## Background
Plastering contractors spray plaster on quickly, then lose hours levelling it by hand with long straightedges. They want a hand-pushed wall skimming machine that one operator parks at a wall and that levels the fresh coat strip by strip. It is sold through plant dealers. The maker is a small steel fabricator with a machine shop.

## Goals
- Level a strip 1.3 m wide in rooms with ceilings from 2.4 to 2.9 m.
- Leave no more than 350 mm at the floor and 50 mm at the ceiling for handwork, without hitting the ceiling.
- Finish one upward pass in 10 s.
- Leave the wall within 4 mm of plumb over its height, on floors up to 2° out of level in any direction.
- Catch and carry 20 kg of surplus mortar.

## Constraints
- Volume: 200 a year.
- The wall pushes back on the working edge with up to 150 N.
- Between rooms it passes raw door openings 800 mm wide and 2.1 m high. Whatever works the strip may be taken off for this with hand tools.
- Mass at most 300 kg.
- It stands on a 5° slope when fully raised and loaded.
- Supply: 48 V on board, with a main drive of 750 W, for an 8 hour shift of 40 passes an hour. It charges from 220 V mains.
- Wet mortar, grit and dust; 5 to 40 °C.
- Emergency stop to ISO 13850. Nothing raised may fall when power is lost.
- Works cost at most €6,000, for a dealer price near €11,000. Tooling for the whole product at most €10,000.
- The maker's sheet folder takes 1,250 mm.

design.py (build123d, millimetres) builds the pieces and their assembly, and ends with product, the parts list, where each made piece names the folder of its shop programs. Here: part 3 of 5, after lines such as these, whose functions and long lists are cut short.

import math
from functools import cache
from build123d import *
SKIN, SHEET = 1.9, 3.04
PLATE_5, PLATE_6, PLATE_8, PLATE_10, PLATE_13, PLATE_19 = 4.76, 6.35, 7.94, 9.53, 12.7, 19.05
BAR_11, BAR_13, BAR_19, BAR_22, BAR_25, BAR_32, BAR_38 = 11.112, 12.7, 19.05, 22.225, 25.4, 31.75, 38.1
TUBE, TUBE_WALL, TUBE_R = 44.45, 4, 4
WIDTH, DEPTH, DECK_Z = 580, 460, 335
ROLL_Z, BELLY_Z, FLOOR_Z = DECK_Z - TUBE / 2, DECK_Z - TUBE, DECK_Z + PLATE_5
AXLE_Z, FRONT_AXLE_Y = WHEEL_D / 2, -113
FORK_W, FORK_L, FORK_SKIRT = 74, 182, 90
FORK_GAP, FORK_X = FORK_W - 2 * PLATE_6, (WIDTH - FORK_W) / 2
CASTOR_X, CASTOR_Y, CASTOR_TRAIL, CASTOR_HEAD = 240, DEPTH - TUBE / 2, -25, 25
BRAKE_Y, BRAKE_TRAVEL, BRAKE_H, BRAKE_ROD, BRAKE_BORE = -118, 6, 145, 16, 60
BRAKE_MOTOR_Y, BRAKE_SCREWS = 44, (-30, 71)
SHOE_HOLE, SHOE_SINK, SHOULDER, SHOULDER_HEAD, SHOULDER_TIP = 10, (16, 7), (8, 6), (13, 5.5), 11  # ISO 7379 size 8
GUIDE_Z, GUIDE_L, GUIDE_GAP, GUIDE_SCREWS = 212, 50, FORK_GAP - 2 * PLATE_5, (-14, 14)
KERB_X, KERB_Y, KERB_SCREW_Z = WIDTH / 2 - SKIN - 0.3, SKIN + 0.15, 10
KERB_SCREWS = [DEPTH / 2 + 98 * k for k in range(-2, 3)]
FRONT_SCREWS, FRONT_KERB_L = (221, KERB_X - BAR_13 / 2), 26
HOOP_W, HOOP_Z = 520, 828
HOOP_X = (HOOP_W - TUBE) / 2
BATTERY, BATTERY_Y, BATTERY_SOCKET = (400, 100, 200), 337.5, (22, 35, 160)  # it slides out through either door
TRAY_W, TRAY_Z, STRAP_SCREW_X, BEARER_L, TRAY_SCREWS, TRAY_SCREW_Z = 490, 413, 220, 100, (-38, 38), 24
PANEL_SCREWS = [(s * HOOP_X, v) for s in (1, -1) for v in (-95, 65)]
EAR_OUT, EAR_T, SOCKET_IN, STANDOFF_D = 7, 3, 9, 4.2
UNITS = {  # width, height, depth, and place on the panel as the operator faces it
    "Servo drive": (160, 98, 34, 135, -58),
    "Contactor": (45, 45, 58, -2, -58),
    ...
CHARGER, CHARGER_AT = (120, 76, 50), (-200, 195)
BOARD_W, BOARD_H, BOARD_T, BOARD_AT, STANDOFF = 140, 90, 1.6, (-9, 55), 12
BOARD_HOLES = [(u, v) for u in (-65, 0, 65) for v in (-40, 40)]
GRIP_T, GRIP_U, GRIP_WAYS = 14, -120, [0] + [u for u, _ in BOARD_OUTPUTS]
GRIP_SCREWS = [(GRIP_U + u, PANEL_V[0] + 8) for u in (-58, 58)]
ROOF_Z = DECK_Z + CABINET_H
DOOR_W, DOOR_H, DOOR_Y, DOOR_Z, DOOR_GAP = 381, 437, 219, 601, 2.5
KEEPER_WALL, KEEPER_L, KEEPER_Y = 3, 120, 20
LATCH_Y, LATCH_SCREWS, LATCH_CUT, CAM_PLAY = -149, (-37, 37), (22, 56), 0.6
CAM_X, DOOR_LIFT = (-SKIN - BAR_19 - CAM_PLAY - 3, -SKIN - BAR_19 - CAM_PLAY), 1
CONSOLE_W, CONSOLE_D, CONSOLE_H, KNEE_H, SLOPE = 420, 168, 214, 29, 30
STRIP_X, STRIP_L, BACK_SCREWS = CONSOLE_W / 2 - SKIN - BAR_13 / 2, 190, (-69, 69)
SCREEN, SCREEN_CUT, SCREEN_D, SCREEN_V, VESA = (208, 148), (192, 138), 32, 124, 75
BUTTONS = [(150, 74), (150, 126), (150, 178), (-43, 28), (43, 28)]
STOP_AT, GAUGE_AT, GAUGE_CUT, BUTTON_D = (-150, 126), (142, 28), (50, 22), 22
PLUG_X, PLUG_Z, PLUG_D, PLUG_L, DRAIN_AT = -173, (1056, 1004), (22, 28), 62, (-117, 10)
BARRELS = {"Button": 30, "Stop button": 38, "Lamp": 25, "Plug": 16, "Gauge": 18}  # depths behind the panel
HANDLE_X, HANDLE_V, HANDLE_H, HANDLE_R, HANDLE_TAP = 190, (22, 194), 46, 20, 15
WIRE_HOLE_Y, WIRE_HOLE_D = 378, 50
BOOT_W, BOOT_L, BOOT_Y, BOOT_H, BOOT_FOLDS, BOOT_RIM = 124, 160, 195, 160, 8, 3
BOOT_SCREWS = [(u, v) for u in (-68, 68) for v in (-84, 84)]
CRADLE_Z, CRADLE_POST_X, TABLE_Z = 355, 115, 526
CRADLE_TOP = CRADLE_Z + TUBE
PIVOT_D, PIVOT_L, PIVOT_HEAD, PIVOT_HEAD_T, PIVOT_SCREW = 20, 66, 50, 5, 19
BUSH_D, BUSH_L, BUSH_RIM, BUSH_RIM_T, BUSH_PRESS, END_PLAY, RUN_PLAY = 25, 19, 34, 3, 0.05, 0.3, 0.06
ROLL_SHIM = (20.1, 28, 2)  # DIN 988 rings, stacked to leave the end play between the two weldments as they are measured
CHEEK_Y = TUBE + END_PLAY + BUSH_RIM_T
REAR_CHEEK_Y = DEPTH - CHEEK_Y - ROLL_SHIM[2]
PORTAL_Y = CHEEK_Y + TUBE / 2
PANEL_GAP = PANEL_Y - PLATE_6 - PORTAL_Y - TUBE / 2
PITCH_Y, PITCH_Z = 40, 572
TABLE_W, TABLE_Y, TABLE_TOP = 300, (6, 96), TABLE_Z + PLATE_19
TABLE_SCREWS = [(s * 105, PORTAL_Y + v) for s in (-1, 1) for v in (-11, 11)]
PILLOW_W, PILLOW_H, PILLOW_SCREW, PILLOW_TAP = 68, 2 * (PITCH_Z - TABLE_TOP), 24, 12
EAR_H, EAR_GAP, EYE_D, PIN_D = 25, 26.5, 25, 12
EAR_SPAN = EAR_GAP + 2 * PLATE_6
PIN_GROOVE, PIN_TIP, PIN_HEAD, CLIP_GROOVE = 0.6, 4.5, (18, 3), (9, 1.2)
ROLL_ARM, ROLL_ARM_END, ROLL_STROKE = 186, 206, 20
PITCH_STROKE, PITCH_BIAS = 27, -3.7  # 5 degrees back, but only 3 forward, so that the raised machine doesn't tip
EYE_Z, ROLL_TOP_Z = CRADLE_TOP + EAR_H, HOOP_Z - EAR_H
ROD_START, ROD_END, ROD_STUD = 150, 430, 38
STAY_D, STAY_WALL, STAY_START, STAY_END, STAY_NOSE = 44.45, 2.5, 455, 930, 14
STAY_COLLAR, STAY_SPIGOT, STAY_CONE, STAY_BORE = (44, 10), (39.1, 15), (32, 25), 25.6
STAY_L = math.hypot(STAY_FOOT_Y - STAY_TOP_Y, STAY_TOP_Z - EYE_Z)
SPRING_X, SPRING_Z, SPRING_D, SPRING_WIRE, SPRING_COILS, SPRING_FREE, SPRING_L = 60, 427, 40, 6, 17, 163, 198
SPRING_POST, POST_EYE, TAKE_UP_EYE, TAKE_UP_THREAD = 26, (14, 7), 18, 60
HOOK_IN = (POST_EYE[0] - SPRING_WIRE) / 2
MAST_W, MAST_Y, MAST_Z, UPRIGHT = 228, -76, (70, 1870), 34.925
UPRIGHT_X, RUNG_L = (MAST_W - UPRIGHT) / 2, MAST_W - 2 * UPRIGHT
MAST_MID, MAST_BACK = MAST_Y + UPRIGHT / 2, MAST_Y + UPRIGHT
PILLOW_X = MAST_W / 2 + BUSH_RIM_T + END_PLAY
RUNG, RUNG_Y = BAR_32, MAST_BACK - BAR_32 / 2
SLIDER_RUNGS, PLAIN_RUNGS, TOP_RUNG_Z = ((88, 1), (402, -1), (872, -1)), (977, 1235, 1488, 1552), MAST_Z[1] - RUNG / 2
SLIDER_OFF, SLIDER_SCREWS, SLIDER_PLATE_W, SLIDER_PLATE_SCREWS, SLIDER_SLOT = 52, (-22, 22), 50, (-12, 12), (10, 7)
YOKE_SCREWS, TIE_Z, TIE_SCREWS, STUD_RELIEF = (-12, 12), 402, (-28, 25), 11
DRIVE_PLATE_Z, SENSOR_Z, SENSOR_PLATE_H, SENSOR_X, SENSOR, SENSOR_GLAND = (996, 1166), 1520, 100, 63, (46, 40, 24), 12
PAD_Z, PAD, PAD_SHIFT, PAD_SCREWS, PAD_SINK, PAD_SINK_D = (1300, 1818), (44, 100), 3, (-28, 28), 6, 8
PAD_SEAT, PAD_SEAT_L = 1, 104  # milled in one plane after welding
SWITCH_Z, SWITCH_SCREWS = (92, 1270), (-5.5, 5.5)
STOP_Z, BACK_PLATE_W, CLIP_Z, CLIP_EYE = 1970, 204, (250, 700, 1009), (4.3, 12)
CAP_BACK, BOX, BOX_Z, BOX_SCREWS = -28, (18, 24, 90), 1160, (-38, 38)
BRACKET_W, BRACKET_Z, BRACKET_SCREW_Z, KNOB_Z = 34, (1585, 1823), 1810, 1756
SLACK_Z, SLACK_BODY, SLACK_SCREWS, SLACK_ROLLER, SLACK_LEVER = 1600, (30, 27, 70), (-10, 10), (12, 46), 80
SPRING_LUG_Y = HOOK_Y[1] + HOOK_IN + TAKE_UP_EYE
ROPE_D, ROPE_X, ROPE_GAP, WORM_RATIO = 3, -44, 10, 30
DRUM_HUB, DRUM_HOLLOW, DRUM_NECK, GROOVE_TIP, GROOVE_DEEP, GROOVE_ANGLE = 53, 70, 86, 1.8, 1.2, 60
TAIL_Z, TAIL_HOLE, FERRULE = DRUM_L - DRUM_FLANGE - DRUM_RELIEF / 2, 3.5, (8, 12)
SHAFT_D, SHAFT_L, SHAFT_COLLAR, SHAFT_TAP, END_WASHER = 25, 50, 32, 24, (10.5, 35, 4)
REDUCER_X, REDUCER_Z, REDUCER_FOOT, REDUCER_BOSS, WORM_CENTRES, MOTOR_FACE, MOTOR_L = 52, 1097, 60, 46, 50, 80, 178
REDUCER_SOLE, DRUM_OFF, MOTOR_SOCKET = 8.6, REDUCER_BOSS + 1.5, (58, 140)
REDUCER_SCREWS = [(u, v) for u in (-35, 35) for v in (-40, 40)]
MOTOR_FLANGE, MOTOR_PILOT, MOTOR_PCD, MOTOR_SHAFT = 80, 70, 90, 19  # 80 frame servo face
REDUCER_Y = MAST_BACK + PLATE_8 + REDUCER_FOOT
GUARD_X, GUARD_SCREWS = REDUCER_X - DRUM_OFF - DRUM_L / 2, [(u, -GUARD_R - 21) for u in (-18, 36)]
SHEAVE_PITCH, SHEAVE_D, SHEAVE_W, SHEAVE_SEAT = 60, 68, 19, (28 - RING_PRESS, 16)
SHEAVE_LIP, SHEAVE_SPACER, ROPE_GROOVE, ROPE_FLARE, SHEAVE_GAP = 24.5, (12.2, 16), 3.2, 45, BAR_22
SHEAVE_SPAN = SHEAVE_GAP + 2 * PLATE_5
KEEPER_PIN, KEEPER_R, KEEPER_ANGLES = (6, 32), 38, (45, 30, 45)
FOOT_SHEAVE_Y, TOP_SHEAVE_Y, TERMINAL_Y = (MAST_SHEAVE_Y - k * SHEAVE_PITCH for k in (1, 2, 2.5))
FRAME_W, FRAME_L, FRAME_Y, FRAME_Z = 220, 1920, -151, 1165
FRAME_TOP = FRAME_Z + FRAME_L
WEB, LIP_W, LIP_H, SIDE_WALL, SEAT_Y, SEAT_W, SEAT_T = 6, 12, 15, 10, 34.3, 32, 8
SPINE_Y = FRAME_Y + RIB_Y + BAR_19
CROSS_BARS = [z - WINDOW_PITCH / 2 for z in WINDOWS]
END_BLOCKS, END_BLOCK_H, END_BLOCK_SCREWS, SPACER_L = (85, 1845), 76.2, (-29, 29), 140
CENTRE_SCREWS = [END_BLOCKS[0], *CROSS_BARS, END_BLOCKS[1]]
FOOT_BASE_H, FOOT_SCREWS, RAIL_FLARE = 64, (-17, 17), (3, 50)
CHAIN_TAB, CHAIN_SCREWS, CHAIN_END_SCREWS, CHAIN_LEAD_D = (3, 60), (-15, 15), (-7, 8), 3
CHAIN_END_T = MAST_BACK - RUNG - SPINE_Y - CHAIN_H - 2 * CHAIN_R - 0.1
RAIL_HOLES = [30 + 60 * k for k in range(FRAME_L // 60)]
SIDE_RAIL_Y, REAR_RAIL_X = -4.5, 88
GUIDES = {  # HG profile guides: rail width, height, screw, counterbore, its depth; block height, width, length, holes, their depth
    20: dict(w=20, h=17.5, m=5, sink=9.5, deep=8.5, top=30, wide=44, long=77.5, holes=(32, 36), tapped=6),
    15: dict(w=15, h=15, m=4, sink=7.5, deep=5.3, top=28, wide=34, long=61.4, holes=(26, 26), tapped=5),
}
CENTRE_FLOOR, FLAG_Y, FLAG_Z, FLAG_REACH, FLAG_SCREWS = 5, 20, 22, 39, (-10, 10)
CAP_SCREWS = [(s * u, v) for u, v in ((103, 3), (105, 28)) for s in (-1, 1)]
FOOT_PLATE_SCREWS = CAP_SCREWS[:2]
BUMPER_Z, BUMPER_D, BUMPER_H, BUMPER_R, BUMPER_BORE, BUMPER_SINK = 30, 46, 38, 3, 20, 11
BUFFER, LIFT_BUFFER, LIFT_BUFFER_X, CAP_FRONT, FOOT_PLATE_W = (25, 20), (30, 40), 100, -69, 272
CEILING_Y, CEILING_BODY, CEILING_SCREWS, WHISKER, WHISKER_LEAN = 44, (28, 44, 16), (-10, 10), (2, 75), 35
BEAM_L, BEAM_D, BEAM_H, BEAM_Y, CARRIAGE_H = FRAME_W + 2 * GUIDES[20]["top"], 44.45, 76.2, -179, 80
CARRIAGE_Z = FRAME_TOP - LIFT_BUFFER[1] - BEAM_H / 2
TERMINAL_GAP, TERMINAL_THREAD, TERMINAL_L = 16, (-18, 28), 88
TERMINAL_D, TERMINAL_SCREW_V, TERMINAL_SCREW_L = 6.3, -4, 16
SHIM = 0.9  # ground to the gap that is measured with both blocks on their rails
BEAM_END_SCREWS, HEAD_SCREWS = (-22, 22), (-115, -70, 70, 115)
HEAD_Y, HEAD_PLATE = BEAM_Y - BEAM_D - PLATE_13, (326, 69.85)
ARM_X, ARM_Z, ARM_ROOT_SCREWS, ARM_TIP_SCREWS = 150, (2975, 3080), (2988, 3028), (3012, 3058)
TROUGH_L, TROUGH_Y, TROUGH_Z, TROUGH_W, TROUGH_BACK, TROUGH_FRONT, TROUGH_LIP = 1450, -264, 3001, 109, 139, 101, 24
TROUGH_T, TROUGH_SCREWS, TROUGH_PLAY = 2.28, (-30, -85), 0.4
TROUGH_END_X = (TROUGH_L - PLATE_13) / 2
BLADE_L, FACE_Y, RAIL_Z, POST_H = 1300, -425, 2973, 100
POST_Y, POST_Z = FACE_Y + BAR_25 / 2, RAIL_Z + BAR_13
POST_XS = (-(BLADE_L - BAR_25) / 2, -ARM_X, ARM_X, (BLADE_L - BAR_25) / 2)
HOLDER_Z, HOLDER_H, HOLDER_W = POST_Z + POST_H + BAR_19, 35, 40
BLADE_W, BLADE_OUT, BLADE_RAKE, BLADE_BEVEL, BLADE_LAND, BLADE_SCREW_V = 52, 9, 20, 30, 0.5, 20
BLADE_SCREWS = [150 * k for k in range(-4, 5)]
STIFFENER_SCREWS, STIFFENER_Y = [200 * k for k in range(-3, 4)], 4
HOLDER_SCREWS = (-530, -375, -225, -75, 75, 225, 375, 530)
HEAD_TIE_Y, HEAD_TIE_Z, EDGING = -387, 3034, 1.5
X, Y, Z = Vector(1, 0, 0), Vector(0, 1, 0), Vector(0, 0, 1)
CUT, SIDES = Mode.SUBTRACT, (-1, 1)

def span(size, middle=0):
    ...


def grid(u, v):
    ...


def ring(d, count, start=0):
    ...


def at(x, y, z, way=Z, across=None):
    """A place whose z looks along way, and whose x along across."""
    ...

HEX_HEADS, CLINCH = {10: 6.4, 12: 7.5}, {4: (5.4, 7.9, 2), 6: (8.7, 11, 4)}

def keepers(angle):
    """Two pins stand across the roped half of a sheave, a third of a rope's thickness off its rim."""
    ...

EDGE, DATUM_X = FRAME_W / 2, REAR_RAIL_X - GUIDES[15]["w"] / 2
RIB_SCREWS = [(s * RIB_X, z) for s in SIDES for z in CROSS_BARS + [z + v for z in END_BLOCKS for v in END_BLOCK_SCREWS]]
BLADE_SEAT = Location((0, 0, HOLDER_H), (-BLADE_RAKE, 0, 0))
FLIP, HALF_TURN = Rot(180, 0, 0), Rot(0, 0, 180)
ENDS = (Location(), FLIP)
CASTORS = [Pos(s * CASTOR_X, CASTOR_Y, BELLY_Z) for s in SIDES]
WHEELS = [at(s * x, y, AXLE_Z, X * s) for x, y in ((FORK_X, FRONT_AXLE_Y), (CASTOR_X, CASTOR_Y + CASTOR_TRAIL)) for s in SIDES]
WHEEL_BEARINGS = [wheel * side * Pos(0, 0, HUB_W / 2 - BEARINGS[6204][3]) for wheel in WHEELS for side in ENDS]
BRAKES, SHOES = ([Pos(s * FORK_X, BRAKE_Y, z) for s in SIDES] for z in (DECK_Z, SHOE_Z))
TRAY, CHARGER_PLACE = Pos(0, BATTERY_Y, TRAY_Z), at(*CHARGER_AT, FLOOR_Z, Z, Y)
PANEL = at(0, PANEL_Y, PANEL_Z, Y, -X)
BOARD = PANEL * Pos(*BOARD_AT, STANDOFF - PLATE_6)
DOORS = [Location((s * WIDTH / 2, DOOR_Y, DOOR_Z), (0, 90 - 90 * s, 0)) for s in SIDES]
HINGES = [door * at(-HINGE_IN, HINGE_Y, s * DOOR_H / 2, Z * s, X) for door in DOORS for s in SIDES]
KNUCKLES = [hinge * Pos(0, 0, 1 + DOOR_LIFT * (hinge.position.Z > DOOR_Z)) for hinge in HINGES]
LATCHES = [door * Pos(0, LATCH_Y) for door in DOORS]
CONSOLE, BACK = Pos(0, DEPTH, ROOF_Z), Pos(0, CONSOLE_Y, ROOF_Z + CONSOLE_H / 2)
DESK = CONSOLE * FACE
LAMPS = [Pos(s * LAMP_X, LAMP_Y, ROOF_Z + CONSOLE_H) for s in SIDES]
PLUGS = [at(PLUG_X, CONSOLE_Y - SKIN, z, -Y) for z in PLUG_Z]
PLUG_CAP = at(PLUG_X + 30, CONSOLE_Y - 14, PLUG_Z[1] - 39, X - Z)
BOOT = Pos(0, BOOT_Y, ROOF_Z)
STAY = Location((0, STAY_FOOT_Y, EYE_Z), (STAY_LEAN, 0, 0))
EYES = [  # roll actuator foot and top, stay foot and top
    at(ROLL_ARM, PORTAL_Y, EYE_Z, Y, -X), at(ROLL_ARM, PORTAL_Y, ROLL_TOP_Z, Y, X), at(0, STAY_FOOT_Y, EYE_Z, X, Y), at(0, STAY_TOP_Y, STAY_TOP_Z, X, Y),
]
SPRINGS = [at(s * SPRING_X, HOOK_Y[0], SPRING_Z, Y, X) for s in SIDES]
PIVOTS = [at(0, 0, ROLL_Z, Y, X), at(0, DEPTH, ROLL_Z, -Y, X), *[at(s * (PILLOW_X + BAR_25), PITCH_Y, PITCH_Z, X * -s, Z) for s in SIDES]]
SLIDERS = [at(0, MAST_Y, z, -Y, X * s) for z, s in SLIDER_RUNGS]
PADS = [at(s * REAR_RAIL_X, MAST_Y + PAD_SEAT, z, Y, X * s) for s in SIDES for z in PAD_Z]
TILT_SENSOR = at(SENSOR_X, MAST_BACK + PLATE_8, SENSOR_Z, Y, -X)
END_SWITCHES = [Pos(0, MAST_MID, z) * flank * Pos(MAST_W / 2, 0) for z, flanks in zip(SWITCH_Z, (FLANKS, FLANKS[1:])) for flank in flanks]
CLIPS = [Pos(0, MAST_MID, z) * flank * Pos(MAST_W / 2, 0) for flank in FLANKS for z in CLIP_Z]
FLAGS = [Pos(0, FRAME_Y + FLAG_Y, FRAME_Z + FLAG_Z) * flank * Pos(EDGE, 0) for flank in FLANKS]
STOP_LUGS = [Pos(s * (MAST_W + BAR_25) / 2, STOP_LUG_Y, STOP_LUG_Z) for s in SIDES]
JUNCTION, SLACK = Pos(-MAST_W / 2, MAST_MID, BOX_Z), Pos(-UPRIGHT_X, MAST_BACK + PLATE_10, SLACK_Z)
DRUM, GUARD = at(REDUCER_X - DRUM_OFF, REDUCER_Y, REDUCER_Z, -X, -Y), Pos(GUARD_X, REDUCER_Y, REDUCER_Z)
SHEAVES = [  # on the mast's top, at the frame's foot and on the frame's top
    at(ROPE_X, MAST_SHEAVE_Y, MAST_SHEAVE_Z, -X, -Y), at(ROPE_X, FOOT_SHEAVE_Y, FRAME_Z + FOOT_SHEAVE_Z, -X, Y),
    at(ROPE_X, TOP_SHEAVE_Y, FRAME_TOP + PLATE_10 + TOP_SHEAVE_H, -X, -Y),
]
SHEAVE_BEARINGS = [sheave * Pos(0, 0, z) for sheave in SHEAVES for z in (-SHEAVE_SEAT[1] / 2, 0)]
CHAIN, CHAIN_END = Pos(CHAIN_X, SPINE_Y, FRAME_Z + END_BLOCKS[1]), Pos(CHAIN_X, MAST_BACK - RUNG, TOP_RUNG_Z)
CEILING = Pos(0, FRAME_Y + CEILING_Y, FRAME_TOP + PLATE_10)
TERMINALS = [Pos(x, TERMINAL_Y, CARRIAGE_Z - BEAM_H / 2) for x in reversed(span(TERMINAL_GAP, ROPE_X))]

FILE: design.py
MOTOR = Pos(REDUCER_X, REDUCER_Y + WORM_CENTRES, REDUCER_Z + MOTOR_FACE)
FRAME, SPINE = Pos(0, FRAME_Y, FRAME_Z), Pos(0, SPINE_Y, FRAME_Z)
BUMPER = FRAME * at(0, 0, BUMPER_Z, -Y)
SIDE_RAILS = [FRAME * Location((s * EDGE, SIDE_RAIL_Y, 0), (0, 0, -90 * s)) for s in SIDES]
REAR_RAILS = [FRAME * Pos(s * REAR_RAIL_X, SEAT_Y) for s in SIDES]
CARRIAGE_BLOCKS = [rail * Pos(0, 0, CARRIAGE_Z - FRAME_Z) for rail in SIDE_RAILS]
TROUGH, HOLDER = Pos(0, TROUGH_Y, TROUGH_Z), Pos(0, FACE_Y, HOLDER_Z)


def rail_screws(rails, size):
    return [rail * at(0, GUIDES[size]["h"] - GUIDES[size]["deep"], z, Y) for rail in rails for z in RAIL_HOLES]


AT = {
    # Chassis
    "Front beam": [Pos(0, TUBE / 2, ROLL_Z)],
    "Rear beam": [Pos(0, CASTOR_Y, ROLL_Z) * HALF_TURN],
    "Side beam": [Location((s * (WIDTH - TUBE) / 2, DEPTH / 2, ROLL_Z), (0, 0, 90 * s)) for s in SIDES],
    "Fork plate": [Pos(s * FORK_X + t * (FORK_W - PLATE_6) / 2, FRONT_AXLE_Y, AXLE_Z) for s in SIDES for t in SIDES],
    "Fork top": BRAKES,
    "Fork front": [Pos(s * FORK_X, -FORK_L, DECK_Z - PLATE_6) for s in SIDES],
    "Floor": [Pos(0, DEPTH / 2, DECK_Z)],
    "Side kerb": [Pos(s * FRONT_SCREWS[1], DEPTH / 2, DECK_Z) for s in SIDES],
    "Front kerb": [Pos(s * FRONT_SCREWS[0], KERB_Y + BAR_13 / 2, DECK_Z) for s in SIDES],
    "Hoop post": [Pos(s * HOOP_X, PORTAL_Y, FLOOR_Z) for s in SIDES],
    "Hoop beam": [at(-HOOP_W / 2, PORTAL_Y, HOOP_Z + TUBE / 2, X)],
    "Tray bearer": [Pos(s * (TRAY_W / 2 - SHEET - BAR_11 / 2), BATTERY_Y, FLOOR_Z) for s in SIDES],
    "Battery tray": [TRAY],
    "Tray screw": [at(s * TRAY_W / 2, BATTERY_Y + v, FLOOR_Z + TRAY_SCREW_Z, X * s) for s in SIDES for v in TRAY_SCREWS],
    # Wheels and brakes
    "Castor stem": CASTORS,
    "Castor fork": CASTORS,
    "Wheel centre": WHEELS,
    "Tyre": WHEELS,
    "Wheel bearing outer": WHEEL_BEARINGS,
    "Wheel bearing inner": WHEEL_BEARINGS,
    "Axle sleeve": [wheel * side for wheel in WHEELS for side in ENDS],
    "Axle bolt": [wheel * Pos(0, 0, FORK_W / 2) for wheel in WHEELS],
    "Axle nut": [wheel * FLIP * Pos(0, 0, FORK_W / 2) for wheel in WHEELS],
    "Brake actuator": BRAKES,
    "Brake rod": [shoe * Pos(0, 0, PLATE_13) for shoe in SHOES],
    "Brake screw": [brake * Pos(0, v, 6) for brake in BRAKES for v in BRAKE_SCREWS],
    "Brake shoe": SHOES,
    "Brake lining": SHOES,
    "Shoe screw": [shoe * Pos(0, 0, PLATE_13) * FLIP for shoe in SHOES],
    "Shoe guide": [Pos(s * FORK_X + t * (FORK_GAP - PLATE_5) / 2, BRAKE_Y, GUIDE_Z) for s in SIDES for t in SIDES],
    "Guide screw": [at(s * FORK_X + t * FORK_W / 2, BRAKE_Y + v, GUIDE_Z, X * t) for s in SIDES for t in SIDES for v in GUIDE_SCREWS],
    # Electrics
    "Battery": [TRAY],
    "Battery strap": [TRAY],
    "Strap screw": [TRAY * Pos(s * STRAP_SCREW_X, 0, SKIN) for s in SIDES],
    "Strap nut": [TRAY * Pos(s * STRAP_SCREW_X, 0, -SHEET) * FLIP for s in SIDES],
    "Charger": [CHARGER_PLACE],
    "Charger screw": [CHARGER_PLACE * Pos(s * (CHARGER[0] / 2 + EAR_OUT), 0, EAR_T) for s in SIDES],
    "Panel": [PANEL],
    "Panel spacer": [PANEL * Pos(u, v, -PLATE_6 - PANEL_GAP) for u, v in PANEL_SCREWS],
    "Panel screw": [PANEL * Pos(u, v) for u, v in PANEL_SCREWS],
    "Servo drive": [PANEL * Pos(*UNITS["Servo drive"][3:])],
    "Contactor": [PANEL * Pos(*UNITS["Contactor"][3:])],
    "Converter": [PANEL * Pos(*UNITS["Converter"][3:])],
    "Breaker": [PANEL * Pos(*UNITS["Breaker"][3:])],
    "Controller": [PANEL * Pos(*UNITS["Controller"][3:])],
    "Terminals": [PANEL * Pos(*UNITS["Terminals"][3:])],
    "Safety relay": [PANEL * Pos(*UNITS["Safety relay"][3:])],
    "Braking resistor": [PANEL * Pos(*UNITS["Braking resistor"][3:])],
    "Unit screw": [PANEL * Pos(u + s * (w / 2 + EAR_OUT), v, EAR_T) for w, _, _, u, v in UNITS.values() for s in SIDES],
    "Cord grip": [PANEL * Pos(0, 0, -PLATE_6 - GRIP_T)],
    "Grip screw": [PANEL * Pos(u, v, -PLATE_6 - GRIP_T) * FLIP for u, v in GRIP_SCREWS],
    "Driver board": [BOARD],
    "Standoff": [BOARD * Pos(u, v, -STANDOFF) for u, v in BOARD_HOLES],
    "Board screw": [BOARD * Pos(u, v, BOARD_T) for u, v in BOARD_HOLES],
    # Cabinet and console
    "Cabinet wrap": [Pos(0, 0, DECK_Z)],
    "Cabinet front": [Pos(0, 0, DECK_Z)],
    "Cabinet rear": [Pos(0, DEPTH - SHEET, DECK_Z)],
    "Side screw": [at(s * WIDTH / 2, y, DECK_Z + KERB_SCREW_Z, X * s) for s in SIDES for y in KERB_SCREWS],
    "Front screw": [at(s * x, 0, DECK_Z + KERB_SCREW_Z, -Y) for s in SIDES for x in FRONT_SCREWS],
    "Door": DOORS,
    "Hinge block": KNUCKLES,
    "Hinge washer": HINGES,
    "Hinge pin": [knuckle * Pos(0, 0, BAR_13) * FLIP for knuckle in KNUCKLES],
    "Door keeper": [door * Pos(-SKIN - BAR_19, KEEPER_Y - DOOR_Y) for door in DOORS],
    "Latch": LATCHES,
    "Latch handle": LATCHES,
    "Latch cam": LATCHES,
    "Cam screw": [latch * at(CAM_X[0] - 1, 0, 0, -X) for latch in LATCHES],
    "Latch screw": [latch * at(-SKIN, 0, v, -X) for latch in LATCHES for v in LATCH_SCREWS],
    "Console hood": [CONSOLE],
    "Console cheek": [CONSOLE * Pos(s * (CONSOLE_W - SKIN) / 2, 0) for s in SIDES],
    "Console strip": [BACK * Pos(s * STRIP_X, 0) for s in SIDES],
    "Console back": [BACK],
    "Back screw": [BACK * at(s * STRIP_X, -SKIN, v, -Y) for s in SIDES for v in BACK_SCREWS],
    "Handle": [DESK * Pos(s * HANDLE_X, 0) for s in SIDES],
    "Handle doubler": [DESK * Pos(s * HANDLE_X, 0, -SKIN) for s in SIDES],
    "Handle screw": [DESK * Pos(s * HANDLE_X, v, -SKIN - PLATE_5) * FLIP for s in SIDES for v in HANDLE_V],
    "Screen": [DESK * Pos(0, SCREEN_V)],
    "Screen glass": [DESK * Pos(0, SCREEN_V)],
    "Screen clamp": [DESK * Pos(0, SCREEN_V)],
    "Screen screw": [DESK * Pos(s * VESA / 2, SCREEN_V, -SCREEN_D - SKIN) * FLIP for s in SIDES],
    "Button": [DESK * Pos(*place) for place in BUTTONS],
    "Stop button": [DESK * Pos(*STOP_AT)],
    "Lamp": LAMPS,
    "Plug": PLUGS[:1],
    "Motor plug": PLUGS[1:],
    "Motor plug nut": [PLUGS[1] * Pos(0, 0, -SKIN) * FLIP],
    "Plug cap": [PLUG_CAP],
    "Panel nut": [place * Pos(0, 0, -SKIN) * FLIP for place in [DESK * Pos(*spot) for spot in (*BUTTONS, STOP_AT)] + LAMPS + PLUGS[:1]],
    "Gauge": [DESK * Pos(*GAUGE_AT)],
    "Grommet": [Pos(0, WIRE_HOLE_Y, ROOF_Z)],
    "Bellows": [BOOT],
    "Bellows screw": [BOOT * Pos(u, v, BOOT_RIM) for u, v in BOOT_SCREWS],
    "Bellows nut": [BOOT * Pos(u, v, -SKIN) * FLIP for u, v in BOOT_SCREWS],
    # Cradle and tilt joints
    "Cradle cross": [at(-CRADLE_POST_X - TUBE / 2, PORTAL_Y, CRADLE_Z + TUBE / 2, X)],

    "Cradle spine": [at(0, CHEEK_Y + TUBE, CRADLE_Z + TUBE / 2, Y)],
    "Spring lug": [Pos(0, SPRING_LUG_Y, CRADLE_TOP)],
    "Cradle cheek": [Pos(0, y, ROLL_Z) for y in (CHEEK_Y + BAR_19 / 2, REAR_CHEEK_Y - BAR_19 / 2)],
    "Cradle post": [Location((s * CRADLE_POST_X, PORTAL_Y, TABLE_Z), (0, 0, 90 - 90 * s)) for s in SIDES],
    "Ear": [eye * Pos(0, 0, z) for eye in EYES[:3] for z in span(EAR_GAP + PLATE_6)],
    "Stay ear": [EYES[3] * Pos(0, 0, z) for z in span(EAR_GAP + PLATE_6)],
    "Clevis pin": [eye * Pos(0, 0, -EAR_SPAN / 2) for eye in EYES],
    "Pin clip": [eye * Location((0, 0, grip / 2 + PIN_GROOVE + 0.05), (0, 0, -90)) for eyes, grip in ((EYES, EAR_SPAN), (SHEAVES, SHEAVE_SPAN)) for eye in eyes],
    "Pivot pin": PIVOTS,
    "Pivot bush": [pivot * Pos(0, 0, wall + END_PLAY + BUSH_RIM_T) for pivot, wall in zip(PIVOTS, (TUBE, TUBE + ROLL_SHIM[2], BAR_25, BAR_25))],
    "Roll shim": [PIVOTS[1] * Pos(0, 0, TUBE)],
    "Roll pin screw": [pivot * Pos(s * PIVOT_SCREW, 0, -PIVOT_HEAD_T) * FLIP for pivot in PIVOTS[:2] for s in SIDES],
    "Pitch pin screw": [pivot * Pos(s * PIVOT_SCREW, 0, -PIVOT_HEAD_T) * FLIP for pivot in PIVOTS[2:] for s in SIDES],
    "Table": [Pos(0, 0, TABLE_TOP)],
    "Table screw": [Pos(x, y, TABLE_TOP) for x, y in TABLE_SCREWS],
    "Pillow block": [at(s * (PILLOW_X + BAR_25), PITCH_Y, PITCH_Z, X * s, Y * s) for s in SIDES],
    "Pillow screw": [Pos(u, PITCH_Y + v, TABLE_TOP + PILLOW_H) for u, v in grid(2 * PILLOW_X + BAR_25, 2 * PILLOW_SCREW)],
    "Roll actuator": [at(ROLL_ARM, PORTAL_Y, ROLL_TOP_Z, -Z, Y)],
    "Roll rod": [at(ROLL_ARM, PORTAL_Y, EYE_Z, -Z, Y)],
    "Pitch actuator": [STAY],
    "Pitch rod": [STAY],
    "Stay nut": [STAY * Pos(0, 0, STAY_START - STAY_COLLAR[1]) * FLIP],
    "Stay foot": [STAY * Pos(0, 0, STAY_START) * FLIP],
    "Stay tube": [STAY * Pos(0, 0, STAY_START)],
    "Stay cone": [STAY * Pos(0, 0, STAY_END)],
    "Stay eye": [STAY * Pos(0, 0, STAY_L)],
    "Spring post": [spring * Pos(0, 0, -HOOK_IN - SPRING_POST) for spring in SPRINGS],
    "Preload spring": SPRINGS,
    "Take-up bolt": [spring * Pos(0, 0, SPRING_L + HOOK_IN + TAKE_UP_EYE) * FLIP for spring in SPRINGS],
    "Take-up nut": [at(s * SPRING_X, SPRING_LUG_Y + PLATE_13, SPRING_Z, Y) for s in SIDES],
    # Lower mast
    "Yoke lug": [Pos(s * UPRIGHT_X, PITCH_Y, PITCH_Z) for s in SIDES],
    "Yoke tube": [at(-RUNG_L / 2, PITCH_Y, PITCH_Z, X)],
    "Yoke screw": [at(s * UPRIGHT_X, MAST_Y, PITCH_Z + v, -Y) for s in SIDES for v in YOKE_SCREWS],
    "Left upright": [Pos(-UPRIGHT_X, MAST_MID)],
    "Right upright": [Pos(UPRIGHT_X, MAST_MID)],
    "Rung": [Pos(0, RUNG_Y, z) for z in PLAIN_RUNGS],
    "Top rung": [Pos(0, RUNG_Y, TOP_RUNG_Z)],
    "Slider rung": [Pos(0, MAST_MID, z) for z, _ in SLIDER_RUNGS],
    "Drive plate": [Pos(0, MAST_BACK, REDUCER_Z)],
    "Sensor plate": [Pos(0, MAST_BACK, SENSOR_Z)],
    "Mast cap": [Pos(0, MAST_MID, MAST_Z[1])],
    "Foot tie": [Pos(0, MAST_BACK, TIE_Z)],
    "Foot tie screw": [at(s * UPRIGHT_X, MAST_Y, TIE_Z + v, -Y) for s in SIDES for v in TIE_SCREWS],
    "Stop stud": [Pos(s * UPRIGHT_X, MAST_MID, STOP_Z - HEX_HEADS[10]) for s in SIDES],
    "Stop nut": [Pos(s * UPRIGHT_X, MAST_MID, MAST_Z[1] + PLATE_10) for s in SIDES],
    "Stop lug": STOP_LUGS,
    "Switch bracket": [Pos(-UPRIGHT_X, MAST_BACK)],
    "Bracket screw": [at(-UPRIGHT_X, MAST_BACK + PLATE_10, BRACKET_SCREW_Z, Y)],
    "Knob": [at(-UPRIGHT_X, MAST_BACK + PLATE_10, KNOB_Z, Y)],
    "Slack switch": [SLACK],
    "Slack switch screw": [SLACK * at(u, SLACK_BODY[1], 0, Y) for u in SLACK_SCREWS],
    "Slider plate": SLIDERS,
    "Slider plate screw": [slider * Pos(u, 0, PLATE_10) for slider in SLIDERS for u in SLIDER_PLATE_SCREWS],
    "Roller slider": [slider * Pos(0, SLIDER_OFF, PLATE_10) for slider in SLIDERS],
    "Slider screw": [slider * Pos(0, SLIDER_OFF + v) * FLIP for slider in SLIDERS for v in SLIDER_SCREWS],
    "Guide pad": PADS,
    "Pad screw": [pad * Pos(UPRIGHT_X - REAR_RAIL_X, v, UPRIGHT - PAD_SEAT) for pad in PADS for v in PAD_SCREWS],
    "Mast block": [Pos(s * REAR_RAIL_X, FRAME_Y + SEAT_Y, z) for s in SIDES for z in PAD_Z],
    "Mast block screw": [pad * Pos(u, v, -PAD_SINK) for pad in PADS for u, v in grid(*GUIDES[15]["holes"])],
    "Tilt sensor": [TILT_SENSOR],
    "Sensor screw": [TILT_SENSOR * Pos(s * (SENSOR[0] / 2 + EAR_OUT), 0, EAR_T) for s in SIDES],
    "End switch": END_SWITCHES,
    "Switch screw": [switch * at(18, v, 0, X) for switch in END_SWITCHES for v in SWITCH_SCREWS],
    "Cable clip": CLIPS,
    "Clip screw": [clip * at(2, 0, 0, X) for clip in CLIPS],
    "Junction box": [JUNCTION],
    "Box screw": [JUNCTION * at(-BOX[0], 0, v, -X) for v in BOX_SCREWS],
    # Winch and sheaves
    "Reducer": [Pos(REDUCER_X, REDUCER_Y, REDUCER_Z)],
    "Reducer output": [DRUM],
    "Reducer worm": [MOTOR],
    "Reducer screw": [at(REDUCER_X + u, MAST_BACK + PLATE_8 + REDUCER_SOLE, REDUCER_Z + v, Y) for u, v in REDUCER_SCREWS],
    "Motor": [MOTOR],
    "Motor shaft": [MOTOR],
    "Motor screw": [MOTOR * Pos(u, v, 9) for u, v in ring(MOTOR_PCD, 4, 45)],
    "Drum": [DRUM],
    "Drum washer": [DRUM * Pos(0, 0, DRUM_HUB)],
    "Drum screw": [DRUM * Pos(0, 0, DRUM_HUB + END_WASHER[2])],
    "Rope ferrule": [DRUM * at(0, 0, TAIL_Z, Y * s) for s in SIDES],
    "Drum guard": [GUARD],
    "Guard screw": [GUARD * at(u, SHEET - REDUCER_FOOT, v, Y) for u, v in GUARD_SCREWS],
    "Mast cheek": [SHEAVES[0] * Pos(0, 0, z) for z in span(SHEAVE_GAP + PLATE_5)],
    "Foot cheek": [SHEAVES[1] * Pos(0, 0, z) for z in span(SHEAVE_GAP + PLATE_5)],
    "Top cheek": [SHEAVES[2] * Pos(0, 0, z) for z in span(SHEAVE_GAP + PLATE_5)],
    "Foot base": [SPINE * Pos(ROPE_X, 0, END_BLOCKS[0])],
    "Foot base screw": [SPINE * at(ROPE_X, BAR_19, END_BLOCKS[0] + v, Y) for v in FOOT_SCREWS],
    "Sheave": SHEAVES,
    "Sheave bearing outer": SHEAVE_BEARINGS,
    "Sheave bearing inner": SHEAVE_BEARINGS,
    "Sheave spacer": [sheave * side * Pos(0, 0, SHEAVE_SEAT[1] / 2) for sheave in SHEAVES for side in ENDS],
    "Sheave pin": [sheave * Pos(0, 0, -SHEAVE_SPAN / 2) for sheave in SHEAVES],
    "Keeper pin": [sheave * Pos(u, v, -KEEPER_PIN[1] / 2) for sheave, angle in zip(SHEAVES, KEEPER_ANGLES) for u, v in keepers(angle)],
    # Sliding frame
    "Sliding frame": [FRAME],
    "Side rail": SIDE_RAILS,
    "Side rail screw": rail_screws(SIDE_RAILS, 20),
    "Rear rail": REAR_RAILS,
    "Rear rail screw": rail_screws(REAR_RAILS, 15),
    "Spacer": [SPINE * Pos(0, 0, z) for z in CROSS_BARS],
    "End block": [SPINE * Pos(0, 0, z) for z in END_BLOCKS],
    "Spacer screw": [SPINE * at(x, 0, z, Y) for x, z in RIB_SCREWS],
    "Centre rail": [SPINE],
    "Centre rail screw": [SPINE * at(0, CENTRE_FLOOR, z, Y) for z in CENTRE_SCREWS],
    "Cable chain": [CHAIN],
    "Chain end": [CHAIN_END],
    "Chain screw": [CHAIN * at(0, CHAIN_TAB[0], v, Y) for v in CHAIN_SCREWS],
    "Chain end screw": [CHAIN_END * at(0, -CHAIN_END_T, v, -Y) for v in CHAIN_END_SCREWS],
    "Bumper": [BUMPER],
    "Bumper collar": [BUMPER],
    "Bumper screw": [FRAME * at(0, BUMPER_SINK - BUMPER_H, BUMPER_Z, -Y)],
    "Bumper nut": [FRAME * at(0, WEB, BUMPER_Z, Y)],
    "Switch flag": FLAGS,
    "Flag screw": [flag * at(BAR_25, 0, v, X) for flag in FLAGS for v in FLAG_SCREWS],
    "Foot plate": [FRAME],
    "Foot plate screw": [FRAME * at(u, v, -SHEET, -Z) for u, v in FOOT_PLATE_SCREWS],
    "Frame cap": [FRAME * Pos(0, 0, FRAME_L)],
    "Frame cap screw": [FRAME * Pos(u, v, FRAME_L + PLATE_10) for u, v in CAP_SCREWS],
    "Buffer": [at(s * UPRIGHT_X, MAST_MID, FRAME_TOP, -Z) for s in SIDES] + [lug * FLIP for lug in STOP_LUGS],
    "Lift buffer": [at(s * LIFT_BUFFER_X, TERMINAL_Y, FRAME_TOP, -Z) for s in SIDES],
    "Ceiling switch": [CEILING],
    "Ceiling switch screw": [CEILING * Pos(u, 0, CEILING_BODY[2]) for u in CEILING_SCREWS],
    # Carriage and head
    "Carriage block": CARRIAGE_BLOCKS,
    "Carriage cheek": [Pos(s * (BEAM_L + PLATE_13) / 2, FRAME_Y + SIDE_RAIL_Y, CARRIAGE_Z) for s in SIDES],
    "Cheek screw": [place * at(u, GUIDES[20]["top"] + PLATE_13, v, Y) for place in CARRIAGE_BLOCKS for u, v in grid(*GUIDES[20]["holes"])],
    "Carriage beam": [Pos(0, BEAM_Y, CARRIAGE_Z)],
    "Shim": [Pos(s * (BEAM_L - SHIM) / 2, BEAM_Y - BEAM_D / 2, CARRIAGE_Z) for s in SIDES],
    "Beam screw": [at(s * (BEAM_L / 2 + PLATE_13), BEAM_Y - BEAM_D / 2, CARRIAGE_Z + v, X * s) for s in SIDES for v in BEAM_END_SCREWS],
    "Rope terminal": TERMINALS,
    "Terminal nut": [terminal * FLIP for terminal in TERMINALS],
    "Terminal screw": [terminal * at(0, -TERMINAL_D / 2 - TERMINAL_SCREW_L, BEAM_H / 2 + TERMINAL_SCREW_V, -Y) for terminal in TERMINALS],
    "Head plate": [Pos(0, HEAD_Y, CARRIAGE_Z)],
    "Head screw": [at(x, HEAD_Y, CARRIAGE_Z, -Y) for x in HEAD_SCREWS],
    "Head arm": [TROUGH * Pos(s * ARM_X, 0) for s in SIDES],
    "Arm root screw": [at(s * ARM_X, HEAD_Y + BAR_13, z, Y) for s in SIDES for z in ARM_ROOT_SCREWS],
    "Head tie": [Pos(0, HEAD_TIE_Y, HEAD_TIE_Z)],
    "Head tie screw": [at(s * (ARM_X + PLATE_13 / 2), HEAD_TIE_Y, HEAD_TIE_Z, X * s) for s in SIDES],
    "Left trough": [TROUGH],
    "Right trough": [TROUGH],
    "Trough screw": [TROUGH * Pos(s * ARM_X, v, TROUGH_T) for s in SIDES for v in TROUGH_SCREWS],
    "Trough end": [TROUGH * Pos(s * TROUGH_END_X, 0) for s in SIDES],
    "Trough end screw": [TROUGH * at(s * TROUGH_END_X, v, 0, -Z) for s in SIDES for v in TROUGH_SCREWS],
    "Bottom rail": [Pos(0, POST_Y, RAIL_Z)],
    "Stiffening bar": [Pos(0, POST_Y, RAIL_Z)],
    "Stiffener screw": [at(x, POST_Y + STIFFENER_Y, RAIL_Z - BAR_13, -Z) for x in STIFFENER_SCREWS],
    "End post": [Pos(x, POST_Y, POST_Z) for x in POST_XS[::3]],
    "Middle post": [Pos(x, POST_Y, POST_Z) for x in POST_XS[1:3]],
    "Arm tip screw": [at(s * ARM_X, FACE_Y, z, -Y) for s in SIDES for z in ARM_TIP_SCREWS],
    "Post foot screw": [at(x, POST_Y, RAIL_Z, -Z) for x in POST_XS],
    "Top bar": [Pos(0, POST_Y, HOLDER_Z)],
    "Post top screw": [Pos(x, POST_Y, HOLDER_Z) for x in POST_XS],
    "Blade holder": [HOLDER],
    "Holder screw": [at(x, POST_Y, HOLDER_Z - BAR_19, -Z) for x in HOLDER_SCREWS],
    "Blade": [HOLDER * BLADE_SEAT],
    "Blade screw": [HOLDER * BLADE_SEAT * Pos(x, BLADE_SCREW_V, SHEET) for x in BLADE_SCREWS],
    "Top edging": [Pos(0, FACE_Y, POST_Z + POST_H + 1)],
    "Bottom edging": [Pos(0, FACE_Y, RAIL_Z + 1)],
    "End edging": [Pos(x, FACE_Y, POST_Z + 2) for x in POST_XS[::3]],
    "Middle edging": [Pos(ARM_X + 13, FACE_Y, POST_Z + 2)],
}

# Bill of pieces

STEEL, SHEET_STEEL, GALVANISED, SHAFT_STEEL = "mild steel S235", "steel DC01", "galvanised steel DX51D", "steel C45"
STRONG_STEEL, PIN_STEEL = "structural steel S355", "alloy steel 42CrMo4"
ALLOY, PROFILE, SOFT_ALLOY = "aluminium 6061-T6", "aluminium 6063-T6", "aluminium 5052-H32"
BLACK, YELLOW, AMBER, RED = "#131315 paint", "#f2b912 paint", "#dc9218 paint", "#6e1219 plastic"
OLIVE_ANODISED, BLACK_ANODISED = "#6b6650 anodised aluminium", "#131315 anodised aluminium"
BRIGHT, ZINC, DARK, STAINLESS = "aluminium", "zinc steel", "blackened steel", "stainless steel"
CASTOR = "swivel castor fork for a 220 wheel, M16 stem"
WHEEL = "polyurethane wheel 220 x 46 on a cast iron centre, 500 kg"
LATCH, TOUCH_SCREEN = "flush cam latch 28 x 90", "7 inch touch screen 24 V 7 W"
BRAKE_ACTUATOR = "linear actuator 24 V 20 W, 750 N, 7 mm/s, self-locking, with end switches and hand-crank socket"
ROLL_ACTUATOR = f"in-line linear actuator 24 V 25 W, 2000 N, 2 mm/s, self-locking, stroke {ROLL_STROKE} between end switches"
PITCH_ACTUATOR = f"in-line linear actuator 24 V 48 W, 5000 N, 1.6 mm/s, self-locking, stroke {PITCH_STROKE} between end switches"
POWER_PLUG = "keyed circular connector size 28, panel socket with plug, 4 x 45 A and 4 signal pins, IP67"
CABLE_CHAIN = f"cable chain 7 x 7, R15, harnessed with a {CHAIN_LEAD_D} mm two-core flexing cable and a plug at each end"
BOTTOM_BUFFER = f"polyurethane buffer {BUMPER_D} x {BUMPER_H}, 90 Shore A, counterbored, on a steel collar for M8"
SERVO = "servo motor 48 V 750 W, 2.4 N m, 3000 rpm, with spring-applied brake and two-wire absolute encoder"
REDUCER = f"worm reducer size 50, {WORM_RATIO}:1, 64 N m, sealed"
PITCHES = {4: 0.7, 5: 0.8, 6: 1, 8: 1.25, 10: 1.5, 16: 2, 22: 1, 28: 1.5}


def made(material, finish, **more):
    return {"material": material, "finish": finish, **more}


def standard(name, finish=None):
    return {"bought": name, "finish": finish} if finish else {"bought": name}


def bought(name, finish, grams, **more):
    return {"bought": name, "finish": finish, "grams": grams, **more}


def thread(d, start, way, length, male=False):
    return {"male": male, "d": d, "pitch": PITCHES[d], "from": start, "to": Vector(start) + way * length}


def block_threads(size):
    g = GUIDES[size]
    return [thread(g["m"], (u, g["top"], v), -Y, g["tapped"]) for u, v in grid(*g["holes"])]


BARREL_THREAD = thread(BUTTON_D, (0, 0, 0), -Z, 16, True)
STUD_THREAD = thread(6, (0, 0, TERMINAL_THREAD[1]), -Z, TERMINAL_THREAD[1] - TERMINAL_THREAD[0], True)
REDUCER_THREADS = [thread(6, (u, WORM_CENTRES + v, MOTOR_FACE), -Z, 12) for u, v in ring(MOTOR_PCD, 4, 45)]

PIECES = {
    # Chassis
    "Front beam": made(STEEL, BLACK),
    "Rear beam": made(STEEL, BLACK),
    "Side beam": made(STEEL, BLACK),
    "Fork plate": made(STEEL, BLACK),
    "Fork top": made(STEEL, BLACK),
    "Fork front": made(STEEL, BLACK),
    "Floor": made(STEEL, BLACK),
    "Side kerb": made(STEEL, BLACK),
    "Front kerb": made(STEEL, BLACK),
    "Hoop post": made(STEEL, BLACK),
    "Hoop beam": made(STEEL, BLACK),
    "Tray bearer": made(STEEL, BLACK),
    "Battery tray": made(STEEL, BLACK),
    "Tray screw": standard("ISO7380 M6x12"),
    # Wheels and brakes
    "Castor stem": bought(CASTOR, DARK, 600, threads=[thread(16, (0, 0, 0), Z, 35, True)]),
    "Castor fork": bought(CASTOR, BLACK, 1400),
    "Wheel centre": bought(WHEEL, BLACK, 3500, material="cast iron"),
    "Tyre": bought(WHEEL, "#f58426 plastic", 620, material="TPU"),
    "Wheel bearing outer": standard("BEARING 6204"),
    "Wheel bearing inner": standard("BEARING 6204"),
    "Axle sleeve": made(SHAFT_STEEL, ZINC),
    "Axle bolt": standard("ISO4017 M12x90"),
    "Axle nut": standard("ISO7040 M12"),
    "Brake actuator": bought(BRAKE_ACTUATOR, BLACK, 1100),
    "Brake rod": bought(BRAKE_ACTUATOR, STAINLESS, 180, threads=[thread(6, (0, 0, 0), Z, 16)]),
    "Brake screw": standard("ISO4762 M6x12", DARK),
    "Brake shoe": made(STEEL, BLACK),
    "Brake lining": made("rubber NR", "black rubber"),
    "Shoe screw": bought("shoulder screw ISO 7379, 8 x 6, M6", DARK, 10, threads=[thread(6, (0, 0, 0), -Z, SHOULDER_TIP, True)]),
    "Shoe guide": made(STEEL, BLACK),
    "Guide screw": standard("ISO7380 M4x12", DARK),
    # Electrics
    "Battery": bought("LiFePO4 battery pack 48 V 30 Ah with protection board (BMS), thermistor and 60 A fuse", "dark blue paint", 16000),
    "Battery strap": made(GALVANISED, ZINC),
    "Strap screw": standard("ISO4762 M6x10"),
    "Strap nut": standard("CLINCH M6"),
    "Charger": bought("sealed class II battery charger 58 V 5 A with fused IEC C18 inlet", BRIGHT, 1000),
    "Charger screw": standard("ISO7380 M4x8"),
    "Panel": made(SOFT_ALLOY, BRIGHT),
    "Panel spacer": made(STEEL, BLACK),
    "Panel screw": standard("ISO4762 M6x16"),
    "Servo drive": bought("servo drive 48 V 30 A, 90 A peak, with inrush limiter, brake output and limit inputs", "black plastic", 800),
    "Contactor": bought("DC contactor 50 A with mirror contact, coil 24 V 2 W", "black plastic", 180),
    "Converter": bought("DC-DC converter 48 V to 24 V 15 A", BRIGHT, 550),
    "Breaker": bought("DC circuit breaker, two poles, 40 A", "white plastic", 260),
    "Controller": bought("programmable controller 24 V 5 W, 14 transistor outputs, RS-485", "light grey plastic", 500),
    "Terminals": bought("fuse terminal block, 6 ways, 32 A", "grey plastic", 150),
    "Safety relay": bought("two-channel safety relay 24 V 4 W, monitored reset, instant and delayed contacts of 6 A", "yellow plastic", 235),
    "Braking resistor": bought("aluminium-clad braking resistor 10 ohm", BRIGHT, 130),
    "Unit screw": standard("ISO7380 M4x10"),
    "Cord grip": bought("split cord grip, five ways for 5 mm cable", "grey plastic", 50),
    "Grip screw": standard("ISO4762 M4x20"),
    "Driver board": made("FR4", "green plastic"),
    "Standoff": standard("STANDOFF M3x12"),
    "Board screw": standard("ISO7380 M3x6"),
    # Cabinet and console
    "Cabinet wrap": made(SHEET_STEEL, YELLOW),
    "Cabinet front": made(SHEET_STEEL, YELLOW),
    "Cabinet rear": made(SHEET_STEEL, YELLOW),
    "Side screw": standard("ISO7380 M4x10"),
    "Front screw": standard("ISO7380 M4x10"),
    "Door": made(SHEET_STEEL, YELLOW),
    "Hinge block": made(STEEL, YELLOW),
    "Hinge washer": standard("NYLON M5"),
    "Hinge pin": bought("half-length grooved pin ISO 8745, 5 x 20", ZINC, 3),
    "Door keeper": made(STEEL, YELLOW),
    "Latch": bought(LATCH, "chrome", 130, threads=[thread(4, (0, 0, v), X, 5.5) for v in LATCH_SCREWS]),
    "Latch handle": bought(LATCH, "chrome", 35, threads=[thread(4, (CAM_X[0], 0, 0), X, 9)]),
    "Latch cam": bought("cam 42 mm for an 8 mm square spindle", ZINC, 25),
    "Cam screw": standard("ISO7380 M4x8"),
    "Latch screw": standard("ISO7380 M4x6"),
    "Console hood": made(SHEET_STEEL, YELLOW),
    "Console cheek": made(SHEET_STEEL, YELLOW),
    "Console strip": made(STEEL, YELLOW),
    "Console back": made(SHEET_STEEL, YELLOW),
    "Back screw": standard("ISO7380 M4x10"),
    "Handle": made("stainless steel 304", STAINLESS),
    "Handle doubler": made(STEEL, ZINC),
    "Handle screw": standard("ISO4762 M6x16"),
    "Screen": bought(TOUCH_SCREEN, "black plastic", 700, threads=[thread(4, (s * VESA / 2, 0, -SCREEN_D), Z, 8) for s in SIDES]),
    "Screen glass": bought(TOUCH_SCREEN, "#a9b4ae plastic", 35),
    "Screen clamp": made(GALVANISED, ZINC),
    "Screen screw": standard("ISO7380 M4x8"),
    "Button": bought("metal push button, 22 mm, 24 V, IP65", STAINLESS, 35, threads=[BARREL_THREAD]),
    "Stop button": bought("latching emergency stop button, 22 mm, two break contacts, 24 V 10 A", "red plastic", 45, threads=[BARREL_THREAD]),
    "Lamp": bought("LED signal lamp, 22 mm, 24 V 0.4 W", STAINLESS, 30, threads=[BARREL_THREAD]),
    "Plug": bought("keyed circular connector size 22, panel socket with plug, 4 signal pins, IP67", "black plastic", 70, threads=[BARREL_THREAD]),
    "Motor plug": bought(POWER_PLUG, "black plastic", 110, threads=[thread(PLUG_D[1], (0, 0, 0), -Z, BARRELS["Plug"], True)]),
    "Motor plug nut": bought("panel nut M28 x 1.5", "brass", 11, threads=[thread(PLUG_D[1], (0, 0, 0), Z, 5)]),
    "Plug cap": bought("dust cap on a cord", "black plastic", 4),
    "Panel nut": bought("panel nut M22 x 1", "brass", 7, threads=[thread(22, (0, 0, 0), Z, 5)]),
    "Gauge": bought("snap-in battery gauge 48 V 0.3 W", "#12301f plastic", 25, material="ABS"),
    "Grommet": bought("open grommet 50 mm", "black rubber", 5, material="rubber"),
    "Bellows": bought("flanged rubber bellows", "black rubber", 230, material="rubber CR"),
    "Bellows screw": standard("ISO7380 M4x8", DARK),
    "Bellows nut": standard("CLINCH M4"),
    # Cradle and tilt joints
    "Cradle cross": made(STEEL, BLACK),
    "Cradle spine": made(STEEL, BLACK),
    "Spring lug": made(STEEL, BLACK),
    "Cradle cheek": made(STEEL, BLACK),
    "Cradle post": made(STEEL, BLACK),
    "Ear": made(STEEL, BLACK),
    "Stay ear": made(STEEL, BLACK),
    "Clevis pin": made(PIN_STEEL, ZINC),
    "Pin clip": standard("DIN6799 9"),
    "Pivot pin": made(SHAFT_STEEL, ZINC),
    "Pivot bush": made("phosphor bronze", "bronze"),
    "Roll shim": bought("shim rings DIN 988 20 x 28, stacked to suit", "steel", 5, material="steel"),
    "Roll pin screw": standard("ISO7380 M4x10"),
    "Pitch pin screw": standard("ISO7380 M4x12"),
    "Table": made(ALLOY, BRIGHT),
    "Table screw": standard("ISO10642 M8x35"),
    "Pillow block": made(ALLOY, BRIGHT),
    "Pillow screw": standard("ISO4762 M8x70"),
    "Roll actuator": bought(ROLL_ACTUATOR, BLACK, 1700),
    "Roll rod": bought(ROLL_ACTUATOR, STAINLESS, 500),
    "Pitch actuator": bought(PITCH_ACTUATOR, BLACK, 4300),
    "Pitch rod": bought(PITCH_ACTUATOR, STAINLESS, 800, threads=[thread(16, (0, 0, ROD_END), Z, ROD_STUD, True)]),
    "Stay nut": standard("ISO4035 M16"),
    "Stay foot": made(STEEL, BLACK, threads=[thread(16, (0, 0, -STAY_SPIGOT[1]), Z, STAY_SPIGOT[1] + STAY_COLLAR[1])]),
    "Stay tube": made(STEEL, BLACK),
    "Stay cone": made(STEEL, BLACK),
    "Stay eye": made(STEEL, BLACK),
    "Spring post": bought("spring anchor post M8 with eye, class 8.8", ZINC, 30, threads=[thread(8, (0, 0, 0), -Z, 9, True)]),
    "Preload spring": made("spring steel", BLACK),
    "Take-up bolt": bought("eye bolt M8, class 8.8", ZINC, 45, threads=[thread(8, (0, 0, 0), -Z, TAKE_UP_THREAD, True)]),
    "Take-up nut": standard("ISO7040 M8"),
    # Lower mast
    "Yoke lug": made(STEEL, BLACK),
    "Yoke tube": made(STEEL, BLACK),
    "Yoke screw": standard("ISO4762 M10x50", DARK),
    "Left upright": made(STRONG_STEEL, BLACK),
    "Right upright": made(STRONG_STEEL, BLACK),
    "Rung": made(STEEL, BLACK),
    "Top rung": made(STEEL, BLACK),
    "Slider rung": made(STEEL, BLACK),
    "Drive plate": made(STEEL, BLACK),
    "Sensor plate": made(STEEL, BLACK),
    "Mast cap": made(STEEL, BLACK, threads=[thread(10, (s * UPRIGHT_X, 0, 0), Z, PLATE_10) for s in SIDES]),
    "Foot tie": made(STEEL, BLACK),
    "Foot tie screw": standard("ISO4762 M6x45", DARK),
    "Stop stud": standard("ISO4017 M10x100", DARK),
    "Stop nut": standard("ISO4032 M10", DARK),
    "Stop lug": made(STEEL, BLACK),
    "Switch bracket": made(STEEL, BLACK),
    "Bracket screw": standard("ISO7380 M8x20", DARK),
    "Knob": bought("fluted clamping knob 52 mm with M10 stud", "black plastic", 130, threads=[thread(10, (0, 0, 0), -Z, 20, True)]),
    "Slack switch": bought("roller-lever slack-rope switch 24 V, IP67", "black plastic", 190),
    "Slack switch screw": standard("ISO4762 M4x35", DARK),
    "Slider plate": made(ALLOY, BRIGHT),
    "Slider plate screw": bought("flanged button screw ISO 7380-2, M6 x 20", ZINC, 5, threads=[thread(6, (0, 0, 0), -Z, 20, True)]),
    "Roller slider": bought("three-roller guide slider SGB20N", BRIGHT, 220, threads=[thread(5, (0, v, 0), Z, 8) for v in SLIDER_SCREWS]),
    "Slider screw": standard("ISO4762 M5x16"),
    "Guide pad": made(ALLOY, BLACK_ANODISED),
    "Pad screw": standard("ISO4762 M6x45", DARK),
    "Mast block": bought("linear guide block HGH15CA with wipers", "#23402f paint", 180, threads=block_threads(15)),
    "Mast block screw": standard("ISO4762 M4x12"),
    "Tilt sensor": bought("two-axis tilt sensor 24 V 1 W, 0.01 deg, RS-485", BRIGHT, 130),
    "Sensor screw": standard("ISO7380 M4x10"),
    "End switch": bought("inductive proximity sensor 24 V 0.3 W, 8 mm", "light grey plastic", 45),
    "Switch screw": standard("ISO4762 M3x25", DARK),
    "Cable clip": bought("P-clip 4 mm", ZINC, 4),
    "Clip screw": standard("ISO7380 M5x8"),
    "Junction box": bought("sensor junction box, 6 keyed M8 sockets, IP67", "black plastic", 70),
    "Box screw": standard("ISO4762 M4x25"),
    # Winch and sheaves
    "Reducer": bought(REDUCER, BRIGHT, 2700, threads=REDUCER_THREADS),
    "Reducer output": bought(REDUCER, "steel", 950, threads=[thread(10, (0, 0, SHAFT_L), -Z, SHAFT_TAP - 2)]),
    "Reducer worm": bought(REDUCER, "steel", 480),
    "Reducer screw": standard("ISO4762 M8x16", DARK),
    "Motor": bought(SERVO, BLACK, 3700),
    "Motor shaft": bought(SERVO, "steel", 300),
    "Motor screw": standard("ISO4762 M6x20"),
    "Drum": made(SHAFT_STEEL, ZINC),
    "Drum washer": bought("shaft end washer 10.5 x 35 x 4", ZINC, 27),
    "Drum screw": standard("ISO4762 M10x25", DARK),
    "Rope ferrule": bought("swaged stop ferrule for 3 mm wire rope", "copper", 5),
    "Drum guard": made(STEEL, BLACK),
    "Guard screw": standard("ISO7380 M6x10", DARK),
    "Mast cheek": made(STEEL, BLACK),
    "Foot cheek": made(STEEL, BLACK),
    "Top cheek": made(STEEL, BLACK),
    "Foot base": made(STEEL, BLACK),
    "Foot base screw": standard("ISO4762 M8x35", DARK),
    "Sheave": made(SHAFT_STEEL, ZINC),
    "Sheave bearing outer": standard("BEARING 6001"),
    "Sheave bearing inner": standard("BEARING 6001"),
    "Sheave spacer": made(SHAFT_STEEL, ZINC),
    "Sheave pin": made(PIN_STEEL, ZINC),
    "Keeper pin": bought("spring pin ISO 8752, 6 x 32", DARK, 4),
    # Sliding frame
    "Sliding frame": made(PROFILE, OLIVE_ANODISED),
    "Side rail": bought("hardened profile rail HGR20 x 1920", "steel", 4200),
    "Side rail screw": standard("ISO4762 M5x20", DARK),
    "Rear rail": bought("hardened profile rail HGR15 x 1920", "steel", 2780),
    "Rear rail screw": standard("ISO4762 M4x16", DARK),
    "Spacer": made(ALLOY, OLIVE_ANODISED),
    "End block": made(ALLOY, BRIGHT),
    "Spacer screw": standard("ISO4762 M5x30"),
    "Centre rail": bought("twin-shaft roller guide rail SGR20N x 1880, with one flared end", BRIGHT, 3100),
    "Centre rail screw": standard("ISO7380 M5x20"),
    "Cable chain": bought(CABLE_CHAIN, "black plastic", 170),
    "Chain end": bought(CABLE_CHAIN, "black plastic", 6),
    "Chain screw": standard("ISO7380 M5x12", DARK),
    "Chain end screw": standard("ISO10642 M3x12", DARK),
    "Bumper": bought(BOTTOM_BUFFER, "#3c3a30 plastic", 60, material="TPU"),
    "Bumper collar": bought(BOTTOM_BUFFER, DARK, 53, material="steel"),
    "Bumper screw": standard("ISO4762 M8x45", DARK),
    "Bumper nut": standard("ISO7040 M8"),
    "Switch flag": made(STEEL, BLACK),
    "Flag screw": standard("ISO4762 M6x35", DARK),
    "Foot plate": made(SOFT_ALLOY, OLIVE_ANODISED),
    "Foot plate screw": standard("ISO7380 M5x12", DARK),

    "Frame cap": made(STRONG_STEEL, BLACK),
    "Frame cap screw": standard("ISO4762 M5x20", DARK),
    "Buffer": bought("polyurethane buffer 25 x 20 with M8 stud", "black plastic", 22, threads=[thread(8, (0, 0, 0), -Z, 10, True)]),
    "Lift buffer": bought("polyurethane buffer 30 x 40 with M8 stud", "black plastic", 45, threads=[thread(8, (0, 0, 0), -Z, 10, True)]),
    "Ceiling switch": bought("whisker switch 24 V, IP67", "black plastic", 60),
    "Ceiling switch screw": standard("ISO4762 M4x25"),
    # Carriage and head
    "Carriage block": bought("linear guide block HGH20CA with wipers", "#23402f paint", 300, threads=block_threads(20)),
    "Carriage cheek": made(ALLOY, BRIGHT),
    "Cheek screw": standard("ISO4762 M5x18", DARK),
    "Carriage beam": made(ALLOY, BLACK_ANODISED),
    "Shim": made("stainless spring steel 301", STAINLESS),
    "Beam screw": standard("ISO4762 M8x30", DARK),
    "Rope terminal": bought("swaged stud terminal M6 for 3 mm wire rope", STAINLESS, 20, threads=[STUD_THREAD]),
    "Terminal nut": standard("ISO7040 M6"),
    "Terminal screw": standard("ISO4026 M5x16", DARK),
    "Head plate": made(ALLOY, BRIGHT),
    "Head screw": standard("ISO4762 M8x30"),
    "Head arm": made(ALLOY, BRIGHT),
    "Arm root screw": standard("ISO10642 M6x30"),
    "Head tie": made(ALLOY, BRIGHT),
    "Head tie screw": standard("ISO4762 M6x25"),
    "Left trough": made(SOFT_ALLOY, AMBER),
    "Right trough": made(SOFT_ALLOY, AMBER),
    "Trough screw": standard("ISO7380 M5x10"),
    "Trough end": made(ALLOY, BRIGHT),
    "Trough end screw": standard("ISO7380 M5x10"),
    "Bottom rail": made(ALLOY, BRIGHT),
    "Stiffening bar": made(ALLOY, BRIGHT),
    "Stiffener screw": standard("ISO7380 M6x25", DARK),
    "End post": made(ALLOY, BRIGHT),
    "Middle post": made(ALLOY, BRIGHT),
    "Arm tip screw": standard("ISO10642 M6x45", DARK),
    "Post foot screw": standard("ISO10642 M6x25"),
    "Top bar": made(ALLOY, BRIGHT),
    "Post top screw": standard("ISO10642 M6x30"),
    "Blade holder": made(PROFILE, BLACK_ANODISED),
    "Holder screw": standard("ISO7380 M5x30"),
    "Blade": made("wear steel 450 HB", BLACK),
    "Blade screw": standard("ISO7380 M5x12", DARK),
    "Top edging": made("ABS", RED),
    "Bottom edging": made("ABS", RED),
    "End edging": made("ABS", RED),
    "Middle edging": made("ABS", RED),
}


def copies(*names):
    """All copies of the pieces named; a name with its number stands for itself."""
    return [copy for name in names for copy in ([f"{name}-{k + 1}" for k in range(len(AT[name]))] if name in AT else [name])]


def share(k, of, *names):
    """The k-th of so many equal shares of each piece's copies."""
    return [copy for name in names for copy in copies(name)[k * len(AT[name]) // of:(k + 1) * len(AT[name]) // of]]


def plane_of(copy):
    name, _, number = copy.rpartition("-")
    return Plane(AT[name][int(number) - 1])


# Links and joints

HANDS = ("left", "right")
WHEEL_NAMES = [f"{end} {hand} wheel" for end in ("front", "rear") for hand in HANDS]
SHEAVE_NAMES, SHEAVE_BODIES = ("mast sheave", "foot sheave", "top sheave"), ("mast", "frame", "frame")
SHEAVE_AXLE = ("Sheave bearing inner", "Sheave spacer", "Sheave pin", "Keeper pin")
BODIES = {
    "chassis": ["Front beam-1"],
    "cradle": copies(
        "Cradle cross", "Cradle spine", "Spring lug", "Cradle cheek", "Cradle post", "Pitch pin screw", "Table", "Table screw", "Pillow block",
        "Pillow screw", "Ear-1", "Ear-2", "Ear-5", "Ear-6", "Clevis pin-1", "Clevis pin-3", "Pin clip-1", "Pin clip-3", "Pivot pin-3", "Pivot pin-4",
        "Pivot bush-1", "Pivot bush-2", "Take-up bolt", "Take-up nut"),
    "roll case": copies("Roll actuator"),
    "roll rod": copies("Roll rod"),
    "stay": copies("Pitch actuator"),
    "pitch rod": copies("Pitch rod", "Stay nut", "Stay foot", "Stay tube", "Stay cone", "Stay eye"),
